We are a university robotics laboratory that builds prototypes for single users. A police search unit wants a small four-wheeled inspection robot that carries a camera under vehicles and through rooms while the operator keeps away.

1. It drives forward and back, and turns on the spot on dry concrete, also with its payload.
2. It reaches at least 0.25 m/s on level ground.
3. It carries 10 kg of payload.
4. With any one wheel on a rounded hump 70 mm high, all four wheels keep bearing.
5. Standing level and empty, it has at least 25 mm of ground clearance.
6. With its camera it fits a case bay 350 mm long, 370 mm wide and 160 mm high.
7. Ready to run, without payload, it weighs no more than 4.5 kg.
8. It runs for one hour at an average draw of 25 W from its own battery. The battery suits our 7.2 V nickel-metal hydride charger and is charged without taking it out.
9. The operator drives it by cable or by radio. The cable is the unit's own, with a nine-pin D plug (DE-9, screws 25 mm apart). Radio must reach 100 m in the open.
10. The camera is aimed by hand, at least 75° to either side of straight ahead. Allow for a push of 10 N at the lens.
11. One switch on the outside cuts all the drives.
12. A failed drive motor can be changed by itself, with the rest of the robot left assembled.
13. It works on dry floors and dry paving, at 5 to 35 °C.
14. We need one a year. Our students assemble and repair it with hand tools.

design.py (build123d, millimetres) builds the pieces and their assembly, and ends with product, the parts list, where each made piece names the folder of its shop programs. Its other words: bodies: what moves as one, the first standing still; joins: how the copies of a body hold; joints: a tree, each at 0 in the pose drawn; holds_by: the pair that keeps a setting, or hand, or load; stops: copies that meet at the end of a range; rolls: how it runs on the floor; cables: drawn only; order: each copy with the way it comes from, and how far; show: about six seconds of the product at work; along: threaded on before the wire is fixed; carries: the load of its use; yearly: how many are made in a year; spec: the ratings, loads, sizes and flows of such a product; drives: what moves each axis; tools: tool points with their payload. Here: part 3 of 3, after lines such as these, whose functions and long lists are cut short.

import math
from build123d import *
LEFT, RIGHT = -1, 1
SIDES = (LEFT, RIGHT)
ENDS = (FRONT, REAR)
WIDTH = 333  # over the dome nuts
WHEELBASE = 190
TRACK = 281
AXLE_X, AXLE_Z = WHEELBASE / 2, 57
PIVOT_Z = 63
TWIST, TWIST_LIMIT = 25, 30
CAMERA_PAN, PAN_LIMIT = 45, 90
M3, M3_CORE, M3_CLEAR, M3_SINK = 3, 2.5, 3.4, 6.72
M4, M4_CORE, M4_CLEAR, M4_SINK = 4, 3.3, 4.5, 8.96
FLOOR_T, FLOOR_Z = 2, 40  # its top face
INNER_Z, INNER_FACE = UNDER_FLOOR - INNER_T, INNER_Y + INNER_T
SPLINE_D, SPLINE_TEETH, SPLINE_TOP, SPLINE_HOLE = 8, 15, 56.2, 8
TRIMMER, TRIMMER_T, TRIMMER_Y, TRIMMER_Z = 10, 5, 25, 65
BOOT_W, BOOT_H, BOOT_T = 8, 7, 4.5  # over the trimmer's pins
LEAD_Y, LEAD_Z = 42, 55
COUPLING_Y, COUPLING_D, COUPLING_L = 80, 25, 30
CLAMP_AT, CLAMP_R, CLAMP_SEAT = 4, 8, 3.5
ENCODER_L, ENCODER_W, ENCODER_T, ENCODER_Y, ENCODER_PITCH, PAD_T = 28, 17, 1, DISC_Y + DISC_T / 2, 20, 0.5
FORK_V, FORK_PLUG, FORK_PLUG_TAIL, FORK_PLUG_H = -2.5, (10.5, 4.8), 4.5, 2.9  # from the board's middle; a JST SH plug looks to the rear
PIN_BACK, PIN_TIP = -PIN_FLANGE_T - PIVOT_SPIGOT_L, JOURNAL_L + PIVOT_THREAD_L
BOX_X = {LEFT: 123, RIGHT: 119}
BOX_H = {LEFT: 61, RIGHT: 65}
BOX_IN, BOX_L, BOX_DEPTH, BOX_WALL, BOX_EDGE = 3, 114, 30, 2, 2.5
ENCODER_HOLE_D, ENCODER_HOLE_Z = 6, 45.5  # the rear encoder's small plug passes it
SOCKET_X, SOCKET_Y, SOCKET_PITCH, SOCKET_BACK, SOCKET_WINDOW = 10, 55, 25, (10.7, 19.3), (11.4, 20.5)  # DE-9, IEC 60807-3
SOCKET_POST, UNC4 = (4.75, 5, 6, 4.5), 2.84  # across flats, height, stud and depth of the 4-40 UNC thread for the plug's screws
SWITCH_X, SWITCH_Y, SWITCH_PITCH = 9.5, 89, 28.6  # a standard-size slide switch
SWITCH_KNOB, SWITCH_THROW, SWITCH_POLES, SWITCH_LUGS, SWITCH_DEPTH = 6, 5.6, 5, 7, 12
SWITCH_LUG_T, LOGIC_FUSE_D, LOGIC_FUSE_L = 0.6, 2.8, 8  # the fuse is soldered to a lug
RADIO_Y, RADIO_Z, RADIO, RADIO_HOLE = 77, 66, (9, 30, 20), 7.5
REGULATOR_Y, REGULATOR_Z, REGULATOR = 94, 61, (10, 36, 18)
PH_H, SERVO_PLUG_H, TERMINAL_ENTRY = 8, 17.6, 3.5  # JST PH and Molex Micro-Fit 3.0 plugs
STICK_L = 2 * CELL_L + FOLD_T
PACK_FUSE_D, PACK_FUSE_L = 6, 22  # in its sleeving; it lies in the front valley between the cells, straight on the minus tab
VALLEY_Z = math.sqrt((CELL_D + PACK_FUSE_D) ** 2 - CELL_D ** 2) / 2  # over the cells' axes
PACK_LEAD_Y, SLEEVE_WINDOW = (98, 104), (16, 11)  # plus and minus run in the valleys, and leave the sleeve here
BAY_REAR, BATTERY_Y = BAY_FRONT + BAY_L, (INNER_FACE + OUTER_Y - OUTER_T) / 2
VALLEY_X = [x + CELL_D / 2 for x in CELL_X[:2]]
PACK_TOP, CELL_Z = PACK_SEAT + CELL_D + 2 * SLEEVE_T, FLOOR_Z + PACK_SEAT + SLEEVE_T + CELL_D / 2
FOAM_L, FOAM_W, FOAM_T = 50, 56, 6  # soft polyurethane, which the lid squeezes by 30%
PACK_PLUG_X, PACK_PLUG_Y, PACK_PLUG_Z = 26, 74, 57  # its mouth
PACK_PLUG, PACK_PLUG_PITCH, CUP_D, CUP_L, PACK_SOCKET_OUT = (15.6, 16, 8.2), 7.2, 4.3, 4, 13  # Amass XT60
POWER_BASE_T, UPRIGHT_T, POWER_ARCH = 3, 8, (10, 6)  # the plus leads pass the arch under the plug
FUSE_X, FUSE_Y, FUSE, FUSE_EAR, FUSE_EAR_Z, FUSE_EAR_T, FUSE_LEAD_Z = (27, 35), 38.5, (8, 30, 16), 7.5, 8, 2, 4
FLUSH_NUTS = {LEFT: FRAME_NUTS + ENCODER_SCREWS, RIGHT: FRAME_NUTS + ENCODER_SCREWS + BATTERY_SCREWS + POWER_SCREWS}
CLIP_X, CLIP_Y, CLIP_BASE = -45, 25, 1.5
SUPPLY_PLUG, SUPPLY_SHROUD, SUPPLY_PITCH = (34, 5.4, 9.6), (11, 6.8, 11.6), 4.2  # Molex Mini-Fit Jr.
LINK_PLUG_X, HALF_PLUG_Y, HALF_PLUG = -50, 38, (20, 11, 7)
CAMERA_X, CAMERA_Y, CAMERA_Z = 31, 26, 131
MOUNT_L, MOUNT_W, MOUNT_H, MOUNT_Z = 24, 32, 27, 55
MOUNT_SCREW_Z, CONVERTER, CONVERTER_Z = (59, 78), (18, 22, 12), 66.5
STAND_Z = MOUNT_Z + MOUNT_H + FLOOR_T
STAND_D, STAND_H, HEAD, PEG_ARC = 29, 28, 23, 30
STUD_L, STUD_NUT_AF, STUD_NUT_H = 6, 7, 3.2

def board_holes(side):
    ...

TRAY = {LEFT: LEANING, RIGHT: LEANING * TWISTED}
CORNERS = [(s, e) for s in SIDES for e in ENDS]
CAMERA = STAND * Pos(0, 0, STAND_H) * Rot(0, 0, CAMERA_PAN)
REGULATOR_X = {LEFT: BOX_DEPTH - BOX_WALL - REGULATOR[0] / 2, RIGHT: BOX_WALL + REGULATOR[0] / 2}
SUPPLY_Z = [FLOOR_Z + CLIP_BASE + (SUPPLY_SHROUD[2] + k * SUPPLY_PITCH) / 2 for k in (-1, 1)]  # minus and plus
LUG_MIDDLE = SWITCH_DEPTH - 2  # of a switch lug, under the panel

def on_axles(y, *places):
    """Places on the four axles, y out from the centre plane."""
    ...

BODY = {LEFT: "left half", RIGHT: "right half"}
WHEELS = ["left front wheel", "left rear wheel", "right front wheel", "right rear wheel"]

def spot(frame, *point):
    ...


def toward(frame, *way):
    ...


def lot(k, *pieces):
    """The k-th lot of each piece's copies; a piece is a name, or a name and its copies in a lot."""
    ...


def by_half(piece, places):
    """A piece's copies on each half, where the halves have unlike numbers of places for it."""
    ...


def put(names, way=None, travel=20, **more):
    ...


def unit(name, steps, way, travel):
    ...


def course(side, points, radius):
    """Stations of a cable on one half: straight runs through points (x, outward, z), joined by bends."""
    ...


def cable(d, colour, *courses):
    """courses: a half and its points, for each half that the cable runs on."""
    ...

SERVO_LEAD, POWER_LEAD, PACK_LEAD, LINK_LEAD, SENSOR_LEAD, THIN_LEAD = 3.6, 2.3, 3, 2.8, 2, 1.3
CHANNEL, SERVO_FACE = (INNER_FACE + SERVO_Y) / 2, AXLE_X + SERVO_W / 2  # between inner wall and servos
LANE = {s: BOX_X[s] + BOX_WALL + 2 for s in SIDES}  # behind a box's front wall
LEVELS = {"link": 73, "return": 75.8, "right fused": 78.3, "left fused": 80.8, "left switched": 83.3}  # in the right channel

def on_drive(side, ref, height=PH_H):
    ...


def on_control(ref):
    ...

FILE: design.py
def drive_leads(s):
    """The front wheel's servo and encoder both end on the board's inboard channel, the rear wheel's on its outboard one."""
    servo, encoder = ([on_drive(s, ref, height) for ref in refs[::-s]] for refs, height in ((("J2", "J3"), SERVO_PLUG_H), (("J4", "J5"), PH_H)))
    (_, _, servo_z), (plug_x, plug_y, plug_z), face, low = servo[0], encoder[1], SERVO_FACE, FLOOR_Z + SERVO_LEAD / 2
    slack = {LEFT: [(-96, CHANNEL, low), (-96, CHANNEL, 80), (-73, CHANNEL, 80), (-73, CHANNEL, low), (60, CHANNEL, low)],
             RIGHT: [(70, CHANNEL, low), (70, 33, low), (47, 33, 45), (47, CHANNEL, 47), (66, CHANNEL, 47)]}[s]
    cables = [cable(SERVO_LEAD, "white", (s, [(-face, LEAD_Y, LEAD_Z), (-face - 9.5, 34, 51), (-face - 9.5, CHANNEL, low), *slack, (95, CHANNEL, servo_z), (face + 4, CHANNEL, servo_z), servo[0]])),
              cable(SERVO_LEAD, "white", (s, [(face, LEAD_Y, LEAD_Z), (face + 6.5, 50, 56), (face + 6, 60, 67), (face + 5, 60, 95), (face + 2, 37, 95), (face + 1.8, LEAD_Y, servo_z), servo[1]]))]
    x, y, z = FORK_PLUG[0] + FORK_PLUG_TAIL, ENCODER_Y + s * (FORK_PLUG[1] - FORK_V), FLOOR_Z + PAD_T + ENCODER_T + FORK_PLUG_H / 2
    coil, across, along, low = {LEFT: 38, RIGHT: 66}[s], -71.8, 13.4, FLOOR_Z + SENSOR_LEAD / 2
    cables += [cable(SENSOR_LEAD, "grey", (s, [(x - AXLE_X, y, z), (across, y, z), (across, 55, low), (across, 33, low), (across - 4, 23, low), (across - 4, along, low), (coil, along, low),
                                               (coil, 28, low), (coil - 14, 28, 43), (coil - 14, 14.5, 44), (62, 14.5, 50), (76, CHANNEL, plug_z), (BOX_X[s], CHANNEL, plug_z), encoder[0]])),
               cable(SENSOR_LEAD, "grey", (s, [(x + AXLE_X, y, z), (LANE[s], y, ENCODER_HOLE_Z + 0.5), (LANE[s], 30, ENCODER_HOLE_Z), (LANE[s], 30, plug_z), (LANE[s], plug_y, plug_z), encoder[1]]))]
    for e in ENDS:
        for colour, k in (("red", -1), ("black", 1)):
            x, y = e * (face + 3.4), TRIMMER_Y + 1.5 * k
            cables.append(cable(1.1, colour, (s, [(x, y, TRIMMER_Z - TRIMMER / 2 - BOOT_H), (x, y, 48), (e * face, y, 48)])))
    # 6 V, from under the regulator to the terminal. Plus, J1.1, is the outboard pole on the right half and the inboard one on the left.
    (entry, y, z), bottom, low = on_drive(s, "J1", TERMINAL_ENTRY), REGULATOR_Z - REGULATOR[2] / 2, FLOOR_Z + BOX_WALL + POWER_LEAD / 2
    for colour, k in (("red", s), ("black", -s)):
        x, pole = entry - 8.7 + 1.3 * k, y + k * 1.75
        start = {LEFT: [(x + 12, 104 - k, bottom), (x + 12, 104 - k, low), (x, 84 - k, low)],
                 RIGHT: [(x, 89, bottom), (x, 89, low), (x, 74.6, low), (x, 74.6, 72), (x, 60.4, 72), (x, 60.4, low)]}[s]
        cables.append(cable(POWER_LEAD, colour, (s, [*start, (x, pole + entry - x, low), (entry, pole, low), (entry, pole, z - 3.8)])))
    return cables

def power_leads():
    """Pack, plug, fuses and switch, and the three leads that cross through the hollow pivot."""
    valley, crest, fuse_z, top = CELL_Z + VALLEY_Z, FLOOR_Z + PACK_TOP + PACK_LEAD / 2 + 0.2, FLOOR_Z + POWER_BASE_T + FUSE_LEAD_Z, REGULATOR_Z + REGULATOR[2] / 2
    (minus, plus), (fused, unfused) = ([middle + k * size / 2 for k in (-1, 1)] for middle, size in ((PACK_PLUG_Y, PACK_PLUG_PITCH), (FUSE_Y, FUSE[1])))
    cups, socket = PACK_PLUG_X - PACK_PLUG[1] - CUP_L / 2, PACK_PLUG_X + PACK_SOCKET_OUT
    pole, on, lug_z = BOX_X[RIGHT] + SWITCH_X - SWITCH_POLES / 2, SWITCH_Y + SWITCH_LUGS, FLOOR_Z + BOX_H[RIGHT] - BOX_WALL - LUG_MIDDLE
    ahead, behind, rear_lane = pole - 1.5 - POWER_LEAD / 2, pole + SWITCH_POLES + 1.5 + POWER_LEAD / 2, LANE[RIGHT] + 2

    def channel(name, y, lane=ahead):
        """From y in the tray, past the rear servo and through the box's window."""
        return [(60, y, LEVELS[name]), (76, CHANNEL, LEVELS[name]), (lane, CHANNEL, LEVELS[name])]

    def from_pack(x, along, y, pin, loop):
        """Along a valley, through the lid's groove, and round the finger's room into the socket."""
        return [*[(x, at, valley) for at in along], (x, y, valley + 1.5), (x + 11.5, y, crest), (BAY_REAR + 5, y, crest), (22, y, 45), (socket + loop, y, 45), (socket + loop, pin, PACK_PLUG_Z),
                (socket, pin, PACK_PLUG_Z)]

    def from_minus(k):
        return [(cups, minus - CUP_D / 2 + 0.4, PACK_PLUG_Z + k * 1.2), (cups, 56, PACK_PLUG_Z + k * 1.2), (15, 43, PACK_PLUG_Z + k * 1.2)]

    def from_fuse(x, name, lane=ahead):
        return [(x, fused, fuse_z), (x, fused - 7.1, fuse_z), (x, fused - 7.1, LEVELS[name]), *channel(name, fused - 7.1, lane)]

    cables = [cable(PACK_LEAD, "red", (RIGHT, from_pack(VALLEY_X[1], [BATTERY_Y + STICK_L / 2], PACK_LEAD_Y[0], plus, 9.5))),
              cable(PACK_LEAD, "black", (RIGHT, from_pack(VALLEY_X[0], [BATTERY_Y - STICK_L / 2 + PACK_FUSE_L, BATTERY_Y + FOAM_W / 2 + 2], PACK_LEAD_Y[1], minus, 13))),
              *[cable(POWER_LEAD, "red", (RIGHT, [(cups, plus + k * 1.2, PACK_PLUG_Z - CUP_D / 2 + 0.4), (cups, plus + k * 1.2, fuse_z), (x, plus + k * 1.2, fuse_z), (x, unfused, fuse_z)]))
                for x, k in zip(FUSE_X, (-1, 1))],
              cable(POWER_LEAD, "red", (RIGHT, [*from_fuse(FUSE_X[1], "right fused"), (ahead, 52, lug_z), (ahead, SWITCH_Y, lug_z)])),
              cable(POWER_LEAD, "red", (RIGHT, [*from_fuse(FUSE_X[0], "left fused", rear_lane), (rear_lane, 24, 88), (behind, 42, lug_z - 1.5), (behind, SWITCH_Y, lug_z - 1.5)])),
              cable(POWER_LEAD, "red", (RIGHT, [(pole, on, lug_z - 2), (pole, on, top)])),
              cable(POWER_LEAD, "black", (RIGHT, [*from_minus(1), (15, 21, PACK_PLUG_Z + 1.2), (44, 21, 62), *channel("return", 21), (ahead, 50, 89), (ahead, 82, 89), (ahead, 82, top)]))]
    # through the pivot to the plugs in the left tray: x and z in the bore, the way to it on the right, and the loop on the left
    plug_z, supply, link = FLOOR_Z + HALF_PLUG[2] / 2, [CLIP_X + k * SUPPLY_PLUG[0] / 2 for k in (-1, 1)], [LINK_PLUG_X + k * HALF_PLUG[0] / 2 for k in (-1, 1)]
    link_y, link_z = on_control("J3")[1:]
    crossing = [(POWER_LEAD, "red", 1.7, -0.5, [(behind, on, lug_z + 0.9), (behind, 42, lug_z + 0.9), (rear_lane, 24, 90.6),
                                                *channel("left switched", 13.5, rear_lane)[::-1], (45, 13.5, PIVOT_Z), (11, 13.5, PIVOT_Z)],
                 [(1.7, 39, 62.5), (-14, 36, 56), (-20, CLIP_Y, SUPPLY_Z[1]), (supply[1], CLIP_Y, SUPPLY_Z[1])]),
                (POWER_LEAD, "black", -0.8, -1.9, [*from_minus(-1), (15, 27, PACK_PLUG_Z - 1.2), (14, 17.5, 56)],
                 [(-0.8, 35, 61.1), (-11, 32, 50), (-19, CLIP_Y, SUPPLY_Z[0]), (supply[1], CLIP_Y, SUPPLY_Z[0])]),
                (LINK_LEAD, "black", 0.2, 1.9, [on_control("J3"), (LANE[RIGHT], link_y, link_z), (LANE[RIGHT], link_y, 50), (LANE[RIGHT], 56, 50), (LANE[RIGHT], 56, 87.5),
                                                 *channel("link", CHANNEL, LANE[RIGHT])[:0:-1], (50, CHANNEL, LEVELS["link"]), (10.5, 13.3, 67)],
                 [(0.2, 44, 64.9), (-22, 42, 52), (-28, HALF_PLUG_Y, plug_z), (link[1], HALF_PLUG_Y, plug_z)])]
    for d, colour, x, dz, right, left in crossing:
        z = PIVOT_Z + dz
        cables.append(cable(d, colour, (RIGHT, [*right, (x, x + 2.8, z), (x, -4, z)]), (LEFT, [(x, PIN_TIP - 4, z), *left])))
    regulator = BOX_X[LEFT] + REGULATOR_X[LEFT]
    for colour, pole_z, turn, high, z, end, loop in (
            ("red", SUPPLY_Z[1], supply[0] - 7.2, 65.5, 83.5, 86, [(-36, 16, 55), (-16, 17, 46), (-2, 24, 48), (32, 24, 51), (49, 16, 52), (52, CHANNEL, 83.5)]),
            ("black", SUPPLY_Z[0], supply[0] - 10, 69.5, 81, 95, [(-48, 13.5, 54), (-14, 17.5, 42.5), (10, 37, 43), (44, 36, 44), (56, 18, 54), (58, CHANNEL, 81)])):
        cables.append(cable(POWER_LEAD, colour, (LEFT, [(supply[0], CLIP_Y, pole_z), (turn, CLIP_Y, pole_z), (turn, CLIP_Y, high), *loop, (LANE[LEFT], CHANNEL, z), (LANE[LEFT], 110, z),
                                                        (regulator, 110, z), (regulator, end, z), (regulator, end, top)])))
    x, y, z = on_drive(LEFT, "J6")
    cables.append(cable(LINK_LEAD, "black", (LEFT, [(link[0], HALF_PLUG_Y, plug_z), (link[0] - 9, HALF_PLUG_Y, plug_z), (link[0] - 9, HALF_PLUG_Y, 65), (-28, 32.5, 47), (-12, 35, 45.5), (13, 30, 46), (40, 31, 51),
                                                    (62, 25, 55), (69, CHANNEL, z), (116, CHANNEL, z), (131, y, z), (x, y, z)])))
    return cables


def signal_leads():
    """Logic supply, right link, tether, radio and camera."""
    (x, y, z), pole, top = on_control("J1"), BOX_X[RIGHT] + SWITCH_X - SWITCH_POLES / 2, REGULATOR_Z + REGULATOR[2] / 2
    fuse = (pole, SWITCH_Y + SWITCH_LUGS + SWITCH_LUG_T / 2 + LOGIC_FUSE_L, FLOOR_Z + BOX_H[RIGHT] - BOX_WALL - LUG_MIDDLE)
    cables = []
    # logic supply: plus, J1.1, is the plug's lower pole
    for colour, k, rise, start in (("red", -1, 96.5, [fuse, (pole, 111, fuse[2]), (135.2, 111, 84)]), ("black", 1, 95, [(pole - 1, 111, top), (pole - 1, 111, 78), (133.4, 111, 78)])):
        loop = start[-1][0]
        cables.append(cable(THIN_LEAD, colour, (RIGHT, [*start, (loop, 111, 56), (loop, rise, 56), (loop, rise, 71.5 + k), (128.2, rise, z + k), (128.2, y, z + k), (x, y, z + k)])))
    (x, y, z), tether, radio, end = on_control("J4"), BOX_X[RIGHT] + SOCKET_X - 1.4, BOX_X[LEFT] + BOX_WALL + RADIO[0] / 2, RADIO_Y + RADIO[1] / 2
    port = on_drive(LEFT, "J8")
    cables += [
        cable(LINK_LEAD, "grey", (RIGHT, [on_drive(RIGHT, "J6"), (LANE[RIGHT], *on_drive(RIGHT, "J6")[1:]), (LANE[RIGHT], *on_control("J2")[1:]), on_control("J2")])),
        cable(1.1, "grey", (RIGHT, [(tether, SOCKET_Y - 5, FLOOR_Z + BOX_H[RIGHT] - 9.5), (tether, SOCKET_Y - 5, 49), (tether, y, 49), (tether, y, z), (x, y, z)])),
        cable(SENSOR_LEAD, "grey", (LEFT, [(radio, end, RADIO_Z), (radio, end + 9, RADIO_Z), (radio, end + 9, port[2]), (radio, *port[1:]), port])),
    ]
    # camera: feed pair to its converter, and its own lead with slack for the swivel
    (x, y, z), mouth, eye = on_drive(LEFT, "J7"), INNER_FACE + MOUNT_W + 1, CAMERA_Z - STAND_Z - STAND_H
    for colour, k in (("red", -1), ("black", 1)):
        at, level = CAMERA_X - 5 + 2 * k, z + k * 0.8
        points = [(x, y + k, z), (124, y + k, level), (114, CHANNEL, level), (72 - k, CHANNEL, level), (70 - k, 24, level), (62 - 2 * k, 40, 47 + k),
                  (at + 10, 52 - 2 * k, 47 + k), (at, 50, CONVERTER_Z), (at, mouth, CONVERTER_Z)]
        cables.append({**cable(THIN_LEAD, colour), "through": course(LEFT, points, 9)})
    lead = course(LEFT, [(60, 16, 112), (74, 30, 76), (56, 54, 54), (CAMERA_X + 6, 52, CONVERTER_Z), (CAMERA_X + 6, mouth, CONVERTER_Z)], 16)
    return [*cables, {**cable(1.2, "brown"), "through": [["camera", spot(CAMERA, 8, -3, eye - 4), toward(CAMERA, 1, 0, 0)], *lead]}]


TURNING = ["Servo output", "Servo horn", "Horn screw", "Adapter", ("Adapter screw", 4), "Encoder disc", "Disc collar", "Coupling", ("Clamp screw", 2), ("Bearing inner ring", 2),
           "Wheel shaft", "Wheel hub", "Cross pin", "Rim", "Tyre foam", "Tyre", "Wheel washer", "Dome nut"]
AT_CORNER = [("Arm dowel", 2), ("Arm screw", 2), ("Bracket bolt", 2), ("Bracket nut", 2), ("Leg bolt", 2), ("Leg nut", 2), "Servo case", "Neutral trimmer", "Trimmer boot",
             ("Lug eyelet", 2), ("Lug screw", 2), "Encoder pad", "Encoder board", "Encoder fork", "Fork plug", ("Encoder screw", 2), "Bearing housing",
             ("Housing screw", 4), ("Bearing outer ring", 2), "Bearing cap", ("Cap screw", 2)]
BRACKETS = [lot(SIDES.index(s), "Mirrored servo bracket" if s == e else "Servo bracket")[0] for s, e in CORNERS]
ON_DRIVE_BOARD = ["Supply terminal", ("Servo plug", 2), ("Encoder plug", 2), "Link plug", "Feed plug", "Signal plug"]
ON_CONTROL_BOARD = ["Link plug-3", "Link plug-4", "Feed plug-3", "Signal plug-3", "Stamp module-1"]
IN_HALF = ["Outer angle", "Servo bracket", "Mirrored servo bracket", ("Edge strip", 3), ("Leg screw", 4), ("Strip screw", 4), ("Strip bolt", 2), ("Strip nut", 2), ("Box screw", 2),
           ("Lid screw", 4), "Drive board", "Regulator", *ON_DRIVE_BOARD]
PACK = [("Cell", 6), ("Stick link", 3), ("Cell link", 2), ("Cell terminal", 2), "Pack fuse", ("End insulator", 2), "Pack sleeve", "Pack socket"]
POWER = ["Power bracket", ("Power bracket screw", 2), ("Fuse holder", 2), ("Fuse holder screw", 2), "Battery plug", ("Battery plug screw", 2)]
NUTS = by_half("Flush nut", FLUSH_NUTS)
BOARD_INSERTS, BOARD_SCREWS = (by_half(piece, {s: board_holes(s) for s in SIDES}) for piece in ("Board insert", "Board screw"))
RIGHT_ONLY = ["Right inner angle", "Right floor", "Pivot pin", "Pivot liner", "Thrust washer", "Pivot nut with thread lock", ("Stop pin", 2), ("Pivot pin screw", 4), "Battery box",
              ("Battery box screw", 2), ("Battery insert", 2), ("Bay liner", 2), "Lift ribbon", *PACK, *POWER, "Battery pad", "Battery lid", ("Battery lid screw", 2),
              "Control box", "Control box lid", "Control board", "Main switch", "Logic fuse", ("Switch screw", 2), "Tether socket", ("Socket post", 2), ("Socket nut", 2)]


def ways(side):
    """Up, down, outward, inward, rearward and forward on one half."""
    return [toward(TRAY[side], *way) for way in ((0, 0, 1), (0, 0, -1), (0, side, 0), (0, -side, 0), (1, 0, 0), (-1, 0, 0))]


def half_steps(side):
    h = SIDES.index(side)
    up, down, out, inward, rear, front = ways(side)
    corners, name = (2 * h, 2 * h + 1), BODY[side].split()[0].title()
    steps, deck = [put([f"{name} inner angle-1"])], [put([f"{name} floor-1"]), put(NUTS[side], up)]
    if side == LEFT:
        steps += unit("pivot bearing", [put(["Pivot housing-1"]), put(["Pivot bush-1"], inward), put(["Pivot bush-2"], out)], inward, 25)
        steps += [put(lot(0, ("Pivot washer", 4)), out), put(lot(0, ("Pivot housing screw", 4)), out)]
        steps += unit("camera mount", [put(["Camera bracket-1"]), put(lot(0, ("Camera insert", 2)), inward), put(["Camera converter-1"], out, 30), put(["Camera nut-1"], up),
                                       put(["Camera plate-1"], up), put(lot(0, ("Camera plate screw", 2)), up)], out, 60)
        steps += [put(lot(0, ("Camera bracket screw", 2)), inward), *unit("left deck", deck, out, 60)]
    else:
        steps += unit("pivot shaft", [put(["Pivot pin-1"]), put(lot(0, ("Stop pin", 2)), inward), put(["Pivot liner-1"], out, 40)], inward, 25)
        steps += [put(lot(0, ("Pivot pin screw", 4)), out), *unit("right deck", deck, up, 60)]
    steps += [put(lot(h, ("Leg screw", 4), ("Leg bolt", 4)), down), put(lot(h, ("Leg nut", 4)), up)]
    # the outer angle comes from below, with the dowelled brackets and the strips lying on its leg
    wall = [put(lot(h, "Outer angle"))]
    for c in corners:
        wall += [put(lot(c, "Bearing housing"), out), put(lot(c, ("Housing screw", 4)), inward)]
        wall += unit(f"dowelled bracket {c + 1}", [put([BRACKETS[c]]), put(lot(c, ("Arm dowel", 2)), down)], up, 20)
    steps += unit(name.lower() + " outer wall", [*wall, put(lot(h, ("Edge strip", 3)), up)], down, 70)
    steps += [put(lot(h, ("Arm screw", 4), ("Bracket bolt", 4), ("Strip screw", 4), ("Strip bolt", 2)), down), put(lot(h, ("Bracket nut", 4), ("Strip nut", 2)), up)]
    # each drive is changed by itself: its axle draws out to the side, and then its servo lifts out with the coupling
    for c in corners:
        steps.append(put(lot(c, "Encoder pad"), up))
        steps += unit(f"encoder {c + 1}", [put(lot(c, "Encoder board")), put(lot(c, "Encoder fork", "Fork plug"), up)], up, 60)
        steps.append(put(lot(c, ("Encoder screw", 2)), up))
        steps += unit(f"drive {c + 1}", [put(lot(c, "Servo case", "Servo output")), *[put(lot(c, piece), (front, rear)[c % 2]) for piece in ("Neutral trimmer", "Trimmer boot")],
                                         put(lot(c, ("Lug eyelet", 2)), out),
                                         put(lot(c, "Servo horn"), out), put(lot(c, "Horn screw"), out), put(lot(c, "Adapter"), out), put(lot(c, ("Adapter screw", 4)), out),
                                         put(lot(c, "Encoder disc"), out), put(lot(c, "Disc collar"), out), put(lot(c, "Coupling"), out), put(lot(2 * c, "Clamp screw"), up)], up, 70)
        rings = ("Bearing outer ring", "Bearing inner ring")
        steps += unit(f"axle {c + 1}", [put(lot(c, "Wheel shaft")), put(lot(2 * c, *rings), inward, 25), put(lot(2 * c + 1, *rings), out, 40), put(lot(c, "Bearing cap"), out, 35),
                                        put(lot(c, "Wheel hub"), out, 35), put(lot(c, "Cross pin"), up, 30)], out, 45)
        steps += [put(lot(c, ("Cap screw", 2)), out), put(lot(c, ("Lug screw", 2)), out, 12), put(lot(2 * c + 1, "Clamp screw"), up)]
    if side == RIGHT:
        steps += unit("battery case", [put(["Battery box-1"]), put(lot(0, ("Battery insert", 2)), up)], up, 60)
        steps += [put(lot(0, ("Battery box screw", 2)), up, 40), put(["Lift ribbon-1"], up, 40)]
        steps += [put(lot(k, "Bay liner"), path=[toward(TRAY[side], 0, off, 0), toward(TRAY[side], 0, 0, 50)]) for k, off in enumerate((10, -10))]
        steps += unit("power inlet", [put(["Power bracket-1"]), put(["Battery plug-1"], rear, 25), put(lot(0, ("Battery plug screw", 2)), rear),
                                      *[put(lot(k, "Fuse holder"), up) for k in range(2)], put(lot(0, ("Fuse holder screw", 2)), up)], up, 50)
        steps += [put(lot(0, ("Power bracket screw", 2)), up, 45)]
        sticks = [{"group": f"stick {k + 1}", "steps": [put(lot(2 * k, "Cell")), put(lot(k, "Stick link"), way), put(lot(2 * k + 1, "Cell"), way)]} for k, way in enumerate((out, inward, out))]
        pack = [*sticks, put(["@stick 1"]), put(["Cell link-1"], out), put(["@stick 2"], inward), put(["Cell link-2"], inward), put(["@stick 3"], out),
                put(["Cell terminal-1"], inward), put(["Cell terminal-2"], out), put(["Pack fuse-1"], up), put(["End insulator-1"], inward), put(["End insulator-2"], out),
                put(["Pack sleeve-1"], in_place="opened")]  # it slides on wide and is shrunk in place
        steps += [*unit("pack", pack, up, 50), put(["Pack socket-1"], path=[toward(TRAY[side], PACK_PLUG[1] / 2 + 1, 0, 0), toward(TRAY[side], 0, 0, 40)])]
        steps += [{"group": "battery cover", "steps": [put(["Battery lid-1"]), put(["Battery pad-1"], down)]},
                  put(["@battery cover"], path=[toward(TRAY[side], 2.5, 0, 0), toward(TRAY[side], 0, 0, 30)]), put(lot(0, ("Battery lid screw", 2)), up)]
        box = [put(["Control box-1"]), put(["Tether socket-1"], up), put(lot(0, ("Socket post", 2)), up), put(lot(0, ("Socket nut", 2)), down),
               {"group": "fused switch", "steps": [put(["Main switch-1"]), put(["Logic fuse-1"], out)]},
               put(["@fused switch"], path=[toward(TRAY[side], 0, 0, -10), toward(TRAY[side], 30, 0, 0)]), put(lot(0, ("Switch screw", 2)), up), put(["Regulator-2"], rear, 40)]
        lid = [put(["Control box lid-1"]), *unit("controller", [put(["Control board-1"]), put(ON_CONTROL_BOARD, front)], front, 20)]
    else:
        box = [put(["Radio box-1"]), put(["Radio receiver-1"], rear, 30), put(["Radio screw-1"], front)]
        lid = [put(["Radio box lid-1"]), put(["Regulator-1"], front, 30)]
    lid.insert(1, put(BOARD_INSERTS[side], front))
    lid += [*unit(name.lower() + " drive board", [put(lot(h, "Drive board")), put(lot(h, *ON_DRIVE_BOARD), front)], front, 30), put(BOARD_SCREWS[side], front)]
    steps += [*unit(name.lower() + " box", box, up, 80), put(lot(h, ("Box screw", 2)), down), *unit(name.lower() + " lid", lid, rear, 40), put(lot(h, ("Lid screw", 4)), rear)]
    return steps


def order():
    up, down, left, right, rear, front = ways(LEFT)
    steps = [*half_steps(LEFT), *unit("right side", half_steps(RIGHT), right, 40), put(["Thrust washer-1"], left), put(["Pivot nut with thread lock-1"], left)]
    # the pivot's three leads pass bush, washer and nut with their contacts crimped on; the supply pair's then click into their socket, and both plugs are joined in the open tray
    steps += [put(["Cable clip-1", "Pivot link plug-1"], up), put(["Pivot supply plug-1"], up), put(["Camera stand-1", "Camera head-1"], up)]
    for c, (side, end) in enumerate(CORNERS):
        out = ways(side)[2]
        steps += unit(f"tyred rim {c + 1}", [put(lot(c, "Rim")), put(lot(c, "Tyre foam"), out, 45), put(lot(c, "Tyre"), in_place="opened")], out, 50)
        steps += [put(lot(c, "Wheel washer"), out), put(lot(c, "Dome nut"), out)]
    return steps


def joins():
    pairs = [[name, host, "press"] for piece, host in (("Pivot bush", "Pivot housing-1"), ("Stop pin", "Pivot pin-1")) for name in lot(0, (piece, 2))]
    pairs += [["Pivot liner-1", "Pivot pin-1", "glue"], ["Battery pad-1", "Battery lid-1", "glue"], ["Lift ribbon-1", "Battery box-1", "glue"],
              ["Regulator-1", "Radio box lid-1", "glue"], ["Regulator-2", "Control box-1", "glue"], ["Camera converter-1", "Camera bracket-1", "glue"],
              ["Pack sleeve-1", "Cell-1", "glue"], ["Logic fuse-1", "Main switch-1", "solder"], ["Pack socket-1", "Battery plug-1", "press"]]
    # self-adhesive
    pairs += [["Bay liner-1", "Right inner angle-1", "glue"], ["Bay liner-2", "Outer angle-2", "glue"], ["End insulator-1", "Cell link-2", "glue"], ["End insulator-2", "Cell link-1", "glue"]]
    pairs += [[name, "Left floor-1", "glue"] for name in lot(0, "Cable clip", "Pivot link plug")]
    pairs += [["Cable clip-1", "Pivot supply plug-1", "clamp"], ["Pack fuse-1", "Cell terminal-1", "solder"]]
    pairs += [[name, "Tether socket-1", "clamp"] for name in ("Control box-1", *lot(0, ("Socket post", 2)))]
    pairs += [[name, host, "press"] for piece, host in (("Battery insert", "Battery box-1"), ("Camera insert", "Camera bracket-1")) for name in lot(0, (piece, 2))]
    pairs += [[name, lid, "press"] for s, lid in zip(SIDES, ("Radio box lid-1", "Control box lid-1")) for name in BOARD_INSERTS[s]]
    pairs += [[name, plate, "press"] for s, plate in zip(SIDES, ("Left floor-1", "Right floor-1")) for name in NUTS[s]]
    # spot welds, in the order of the current
    series = ["Cell terminal-1", "Stick link-1", "Cell link-1", "Stick link-2", "Cell link-2", "Stick link-3", "Cell terminal-2"]
    pairs += [[tab, f"Cell-{n + 1}", "weld"] for n in range(6) for tab in series[n:n + 2]]
    # only headers and the Stamp's socket are soldered; each is one piece with what plugs into it
    pairs += [[name, f"Drive board-{h + 1}", "solder"] for h in range(2) for name in lot(h, *ON_DRIVE_BOARD)]
    pairs += [[name, "Control board-1", "solder"] for name in ON_CONTROL_BOARD]
    for c in range(4):
        pairs += [[*lot(c, a, b), how] for a, b, how in (("Neutral trimmer", "Servo case", "glue"), ("Encoder fork", "Encoder board", "solder"), ("Fork plug", "Encoder board", "solder"),
                                                         ("Coupling", "Adapter", "clamp"), ("Coupling", "Wheel shaft", "clamp"), ("Cross pin", "Wheel shaft", "press"), ("Tyre", "Rim", "glue"),
                                                         ("Trimmer boot", "Neutral trimmer", "glue"))]
        pairs += [[name, *lot(c, seat), "press"] for piece, seat in (("Lug eyelet", "Servo case"), ("Bearing inner ring", "Wheel shaft")) for name in lot(c, (piece, 2))]
        pairs += [[name, BRACKETS[c], "press"] for name in lot(c, ("Arm dowel", 2))]
    return pairs


def made(name, material, finish, **more):
    return {name: {"folder": name.lower().replace(" ", "_"), "material": material, "finish": finish, **more}}


def bought(what, finish, material, grams, **more):
    return {"bought": what, "finish": finish, "material": material, "grams": grams, **more}


def thread(d, pitch, start, end, male=False):
    return {"male": male, "d": d, "pitch": pitch, "from": list(start), "to": list(end)}


PROFILE, BAR, SHEET, STAINLESS = "aluminium 6063-T6", "aluminium 6061-T6", "aluminium 5052-H32", "stainless steel 303"
SERVO = "Hitec HS-805BB servo, 6 V, 2.4 N m, nylon spur gearbox, converted to endless rotation, with suppression capacitors"
MINI_CAMERA = "wireless mini camera 9 V 0.1 A on a friction swivel stand"
# The metal threads of frame, pivot and wheel drives take medium thread lock.
STANDARD = {"ISO10642 M3x5": ["Leg screw"], "ISO10642 M3x6": ["Battery lid screw", "Camera bracket screw"],
            "ISO10642 M3x10": ["Strip screw", "Housing screw", "Arm screw", "Leg bolt"], "ISO10642 M3x14": ["Strip bolt", "Bracket bolt"],
            "ISO4032 M3": ["Strip nut", "Bracket nut", "Leg nut", "Socket nut"], "ISO4032 M4": ["Camera nut"], "ISO10642 M4x8": ["Pivot pin screw"],
            "ISO7380 M4x8": ["Pivot housing screw"], "ISO7089 M4": ["Pivot washer"], "ISO4035 M12x1": ["Pivot nut with thread lock"], "ISO2338 5x10": ["Stop pin"],
            "ISO2338 3x6": ["Arm dowel"], "ISO4762 M3x10": ["Clamp screw", "Lug screw"], "ISO7380 M3x8": ["Horn screw"],
            "ISO7045 M3x4": ["Encoder screw", "Battery box screw", "Switch screw"], "ISO7045 M3x5": ["Board screw", "Power bracket screw"], "ISO7045 M3x6": ["Cap screw"],
            "ISO7045 M3x8": ["Radio screw"], "TAPPING 2.2x6.5": ["Adapter screw"],
            "TAPPING 2.9x9.5": ["Box screw", "Lid screw", "Camera plate screw", "Battery plug screw", "Fuse holder screw"],
            "INSERT M3x4": ["Battery insert", "Camera insert", "Board insert"], "BEARING 688": ["Bearing outer ring", "Bearing inner ring"], "ISO2338 3x16": ["Cross pin"],
            "ISO7089 M8": ["Wheel washer"], "DIN1587 M8": ["Dome nut"]}
PIVOT_AT, CROSSWISE = spot(TRAY[LEFT], 0, 0, PIVOT_Z), toward(TRAY[LEFT], 0, -1, 0)

product = {
    "name": "GTR 2006 four-wheeled inspection robot",
    "yearly": 1,  # a university's prototype
    "pieces": {
        **made("Left inner angle", PROFILE, "aluminium"), **made("Right inner angle", PROFILE, "aluminium"), **made("Outer angle", PROFILE, "aluminium"),
        **made("Left floor", SHEET, "aluminium"), **made("Right floor", SHEET, "aluminium"), **made("Edge strip", BAR, "aluminium"),
        **made("Servo bracket", BAR, "aluminium"), **made("Mirrored servo bracket", BAR, "aluminium"),
        **made("Pivot pin", STAINLESS, "stainless steel"), **made("Pivot housing", BAR, "dark grey anodised aluminium"), **made("Thrust washer", "stainless steel 304", "stainless steel"),
        **made("Adapter", BAR, "aluminium"), **made("Encoder disc", "stainless steel 304", "stainless steel"), **made("Disc collar", "acetal (POM)", "black plastic"),
        **made("Bearing housing", BAR, "aluminium"), **made("Bearing cap", "stainless steel 304", "stainless steel"), **made("Wheel shaft", STAINLESS, "stainless steel"),
        **made("Wheel hub", BAR, "aluminium"), **made("Encoder pad", "PET", "white plastic"), **made("Encoder board", "FR4", "white plastic"),
        **made("Drive board", "FR4", "green plastic"), **made("Control board", "FR4", "green plastic"),
        **made("Control box", "PA12", "black plastic"), **made("Control box lid", "PA12", "black plastic"), **made("Radio box", "PA12", "black plastic"),
        **made("Radio box lid", "PA12", "black plastic"), **made("Battery box", "PA12", "dark grey plastic"), **made("Battery lid", "PA12", "dark grey plastic"),
        **made("Battery pad", "foam", "dark grey foam"), **made("Camera bracket", "PA12", "#d9c89a plastic"), **made("Camera plate", SHEET, "aluminium"),
        **made("Power bracket", "PA12", "dark grey plastic"), **made("Bay liner", "PET", "white plastic"),
        **{name: {"bought": size, **({"finish": "zinc steel"} if "screw" in name or "bolt" in name else {})} for size, names in STANDARD.items() for name in names},
        "Servo case": bought(SERVO, "black plastic", "PA6", 151),
        "Servo output": bought(SERVO, "white plastic", "PA6", 1, threads=[thread(M3, 0.5, (0, 0, SPLINE_TOP), (0, 0, SPLINE_TOP - SPLINE_HOLE))]),
        "Servo horn": bought("round servo horn, 15-tooth spline, four 1.7 mm holes", "white plastic", "PA6", 2),
        "Neutral trimmer": bought("multi-turn cermet trimmer 5 kilohm, screw on top", "white plastic", "PA6", 1),
        "Trimmer boot": bought("adhesive-lined heat-shrink tubing 9.5, 7 long", "black plastic", "PVC", 0.2),
        "Coupling": bought("slit flexible clamp coupling 25 x 30, bores 6 and 8, 3 N m", "black anodised aluminium", "aluminium 7075-T6", 29,
                           threads=[thread(M3, 0.5, (CLAMP_R, -0.5, z), (CLAMP_R, -8, z)) for z in (CLAMP_AT, COUPLING_L - CLAMP_AT)]),
        "Encoder fork": bought("Omron EE-SX1108 infrared slot sensor", "white plastic", "PC", 0.1),
        "Fork plug": bought("JST SH side-entry header and plug, 3 ways, 1 A", "white plastic", "PA6", 0.1),
        "Lug eyelet": bought("flanged brass servo eyelet 3 x 4.2 x 3", "brass", "brass C260", 0.3),
        "Rim": bought("1:8 buggy rim, 14 spokes, 17 mm hexagon", "white plastic", "PA6", 29),
        "Tyre foam": bought("1:8 buggy tyre insert", "grey foam", "foam", 9),
        "Tyre": bought("1:8 buggy block tyre 114 x 41", "#38383a rubber", "rubber NR", 60),
        "Flush nut": bought("flush clinch nut M3 for 2 mm sheet", "stainless steel", STAINLESS, 0.13, threads=[thread(M3, 0.5, (0, 0, 0), (0, 0, FLOOR_T))]),
        "Cable clip": bought("self-adhesive cable clip 12 x 12", "black plastic", "PA6", 0.4),
        "Pivot liner": bought("nylon tube 8 x 7, a cable bush", "black plastic", "PA6", 0.4),
        "Pivot bush": bought("flanged PTFE-lined bronze bush 15 x 17 x 9, ISO 3547", "bronze", "phosphor bronze", 5),
        "Cell": bought("NiMH C cell HR14, 1.2 V 4.5 Ah, sleeved, with an insulating ring round its cap", "green plastic", "steel DC01", 80),
        "Stick link": bought("nickel-plated copper cell tab 16 x 8 x 0.3, 25 A, folded", "nickel", "copper", 0.3),
        "Cell link": bought("nickel-plated copper cell tab 34 x 8 x 0.3, 25 A", "nickel", "copper", 0.7),
        "Cell terminal": bought("nickel-plated copper cell tab 22 x 8 x 0.3, tapered, 25 A", "nickel", "copper", 0.4),
        "Pack fuse": bought("sleeved ceramic fuse 5 x 20 with leads, 20 A time-lag", "white plastic", "PA6", 1.5),
        "End insulator": bought("self-adhesive fish-paper end insulator 0.25 thick, for three C cells in a row", "green card", "card", 0.6),
        "Pack sleeve": bought("adhesive-lined heat-shrink sleeve 0.15 thick, for a flat pack of six C cells", "blue plastic", "PVC", 4.5, flexible=True),
        "Lift ribbon": bought("woven pull ribbon 25 wide", "red fabric", "fabric", 0.7),
        "Fuse holder": bought("screw-down holder with 10 A mini blade fuse", "black plastic", "PA6", 6),
        "Logic fuse": bought("sleeved axial pico fuse 1 A", "green plastic", "PA6", 0.3),
        "Battery plug": bought("Amass XT60 panel plug with flange, 2 poles, 30 A", "black plastic", "PA6", 4.5),
        "Pack socket": bought("Amass XT60H socket with cap, 2 poles, 30 A", "black plastic", "PA6", 4),
        "Pivot supply plug": bought("Molex Mini-Fit Jr. in-line plug and socket, 2 poles, keyed and latched, 13 A contacts for AWG 16", "black plastic", "PA6", 2.5),
        "Pivot link plug": bought("Molex Milli-Grid in-line plug and socket, 2 x 4 ways, 2 A", "black plastic", "PA6", 1.2),
        "Main switch": bought("two-pole changeover slide switch, 11 A a pole", "black plastic", "PA6", 7,
                              threads=[thread(M3, 0.5, (0, k * SWITCH_PITCH / 2, 0), (0, k * SWITCH_PITCH / 2, -2)) for k in (-1, 1)]),
        "Tether socket": bought("DE-9 socket with solder cups", "zinc steel", "steel DC01", 6),
        "Socket post": bought("D-sub screw-lock post 5 high, M3 stud, 4-40 UNC inside", "zinc steel", "steel DC01", 0.9,
                              threads=[thread(M3, 0.5, (0, 0, 0), (0, 0, -SOCKET_POST[2]), True)]),
        "Regulator": bought("switching regulator module 6 V 14 A, with current limit", "blue plastic", "ABS", 16),
        "Radio receiver": bought("radio receiver 433 MHz 5 V with built-in antenna", "dark grey plastic", "ABS", 14,
                                 threads=[thread(M3, 0.5, (-RADIO[0] / 2, 0, 0), (RADIO_HOLE - RADIO[0] / 2, 0, 0))]),
        "Stamp module": bought("ZX-24a multitasking controller module, 24 pins as a BASIC Stamp 2, in its socket", "black plastic", "FR4", 6),
        "Supply terminal": bought("screw terminal, 2 ways, 3.5 mm, 17 A", "green plastic", "PA6", 1.2),
        "Servo plug": bought("Molex Micro-Fit 3.0 header and plug, 3 ways, 8.5 A, for AWG 20 to 24", "black plastic", "PA6", 1.5),
        **{name: bought(f"JST PH header and plug, {count} ways, 2 A", "white plastic", "PA6", count / 10)
           for name, count in (("Feed plug", 2), ("Encoder plug", 3), ("Signal plug", 4), ("Link plug", 8))},
        "Camera converter": bought("potted step-up converter 6 V to 9 V 0.3 A", "black plastic", "ABS", 8),
        "Camera stand": bought(MINI_CAMERA, "black plastic", "ABS", 6, threads=[thread(M4, 0.7, (0, 0, 0), (0, 0, -STUD_L), True)]),
        "Camera head": bought(MINI_CAMERA, "black plastic", "ABS", 18),
    },
    "bodies": {BODY[LEFT]: ["Left inner angle-1", "Left floor-1"],
               BODY[RIGHT]: [*lot(0, *RIGHT_ONLY), *lot(1, *IN_HALF), *lot(2, *AT_CORNER), *lot(3, *AT_CORNER), *ON_CONTROL_BOARD, *NUTS[RIGHT],
                             *BOARD_INSERTS[RIGHT], *BOARD_SCREWS[RIGHT]],
               **{name: lot(c, *TURNING) for c, name in enumerate(WHEELS)}, "camera": ["Camera head-1"]},
    "joins": joins(),
    "joints": [{"name": "frame pivot", "type": "hinge", "on": BODY[LEFT], "moves": BODY[RIGHT], "at": PIVOT_AT, "axis": CROSSWISE,
                "range": [-TWIST_LIMIT - TWIST, TWIST_LIMIT - TWIST], "holds_by": "load"},
               *[{"name": name, "type": "hinge", "on": BODY[s], "moves": name, "at": list(at.position), "axis": CROSSWISE} for name, (s, e), at in zip(WHEELS, CORNERS, on_axles(TRACK / 2))],
               {"name": "camera swivel", "type": "hinge", "on": BODY[LEFT], "moves": "camera", "at": list(CAMERA.position), "axis": toward(CAMERA, 0, 0, 1),
                "range": [-PAN_LIMIT - CAMERA_PAN, PAN_LIMIT - CAMERA_PAN], "holds_by": ["Camera stand-1", "Camera head-1"]}],
    "stops": [*[{"joint": "frame pivot", "at": k * TWIST_LIMIT - TWIST, "between": [pin, "Pivot housing-1"]} for k in (-1, 1) for pin in lot(0, ("Stop pin", 2))],
              *[{"joint": "camera swivel", "at": k * PAN_LIMIT - CAMERA_PAN, "between": ["Camera head-1", "Camera stand-1"]} for k in (-1, 1)]],
    # peak is the servo's stall torque at 6 V; its maker gives no lasting torque, so rated is taken as 40% of that
    "drives": [{"joint": name, "by": lot(c, "Servo case", "Servo output"), "rated": 1.0, "peak": 2.4, "speed": 330} for c, name in enumerate(WHEELS)],
    "rolls": {"along": [-1, 0, 0], "wheels": [[name, *lot(c, "Tyre")] for c, name in enumerate(WHEELS)]},
    "tools": [{"on": "Left floor-1", "at": spot(TRAY[LEFT], 0, -BATTERY_Y, FLOOR_Z), "payload_kg": 10}],
    "carries": [{"on": ["Left floor-1"], "newtons": 98}],
    # Rails
    #   7.2 V, 3.5 A mean, 19 A with four servos stalled: six cells, the pack's own 20 A fuse, 2.5 mm2 leads and the XT60, at which the pack is also isolated and charged.
    #     Behind it each half has its own 10 A fuse, switch pole (11 A) and AWG 16 pair to its regulator, for 9.5 A at stall; the left pair has one keyed, latched plug (13 A).
    #   7.2 V, 0.15 A, and 0.4 A in a sag: from the right pole through the 1 A logic fuse and an AWG 24 pair to control board J1.
    #   6 V, 14 A a side: AWG 16 from the regulator to drive board J1; on to each servo (2.1 A at rated torque, 5 A stalled) through its own 5 A slow fuse, F2 or F3,
    #     which the regulator's 14 A opens in about a second; on the left also through a 0.5 A fuse and a filter at J7 to the camera's 9 V converter.
    #     With four servos stalled at once the pack sags under 6 V, and the regulators pass what it gives.
    #   5 V, 0.15 A: control board U1 behind the booster U2; the controller, and through the links the encoders and the radio. It holds down to 2.9 V at the switch.
    #     Four stalled servos leave 5.0 V of a half-used pack and 4.1 V of an empty one, and reversing them all 4.0 and 3.1 V.
    #   Each link's ground core has a 0.5 A resettable fuse, drive board F4, so that it can never stand in for a broken minus lead.
    # Loads and inputs
    #   Servos, each with its own driver: white shielded leads, 3 x AWG 22, from drive board J2 and J3. Encoders: grey leads, 3 x AWG 28, over the floor to J4 and J5.
    #     Pulse and count: left front P12 and P13, left rear P9 and P8, right front P6 and P7, right rear P3 and P2.
    #     Tasks count the encoders and buffer the radio while the pulses go out; a wheel that is driven and gives no count for a second is stopped.
    #     All four are stopped when the radio or cable in use has been silent for half a second.
    #   Pack: P15 reads half its voltage. Under 6.6 V at rest P14 works the sounder, and under 6.0 V the drives are stopped.
    #   Radio: left drive board J8; inputs P11 and P10 (the right board's J8 is a spare port on P4, P5). Tether: DE-9 socket, ribbon to control board J4.
    #   Links: control board J2 to the right drive board's J6, and J3 through the pivot and its plug to the left one's. The main switch cuts all drives.
    "cables": [*drive_leads(LEFT), *drive_leads(RIGHT), *power_leads(), *signal_leads()],
    "order": order(),
    "show": [{"move": {"roll": -WHEELBASE, "frame pivot": -2 * TWIST}, "seconds": 2}, {"move": {"camera swivel": -2 * CAMERA_PAN}, "seconds": 1},
             {"move": {"roll": 0, "frame pivot": 0}, "seconds": 2}, {"move": {"camera swivel": 0}, "seconds": 1}],
    "spec": {"size": [305, WIDTH, None], "grams": 3500, "volts": 7.2, "watts": 25, "run_hours": 1},
}
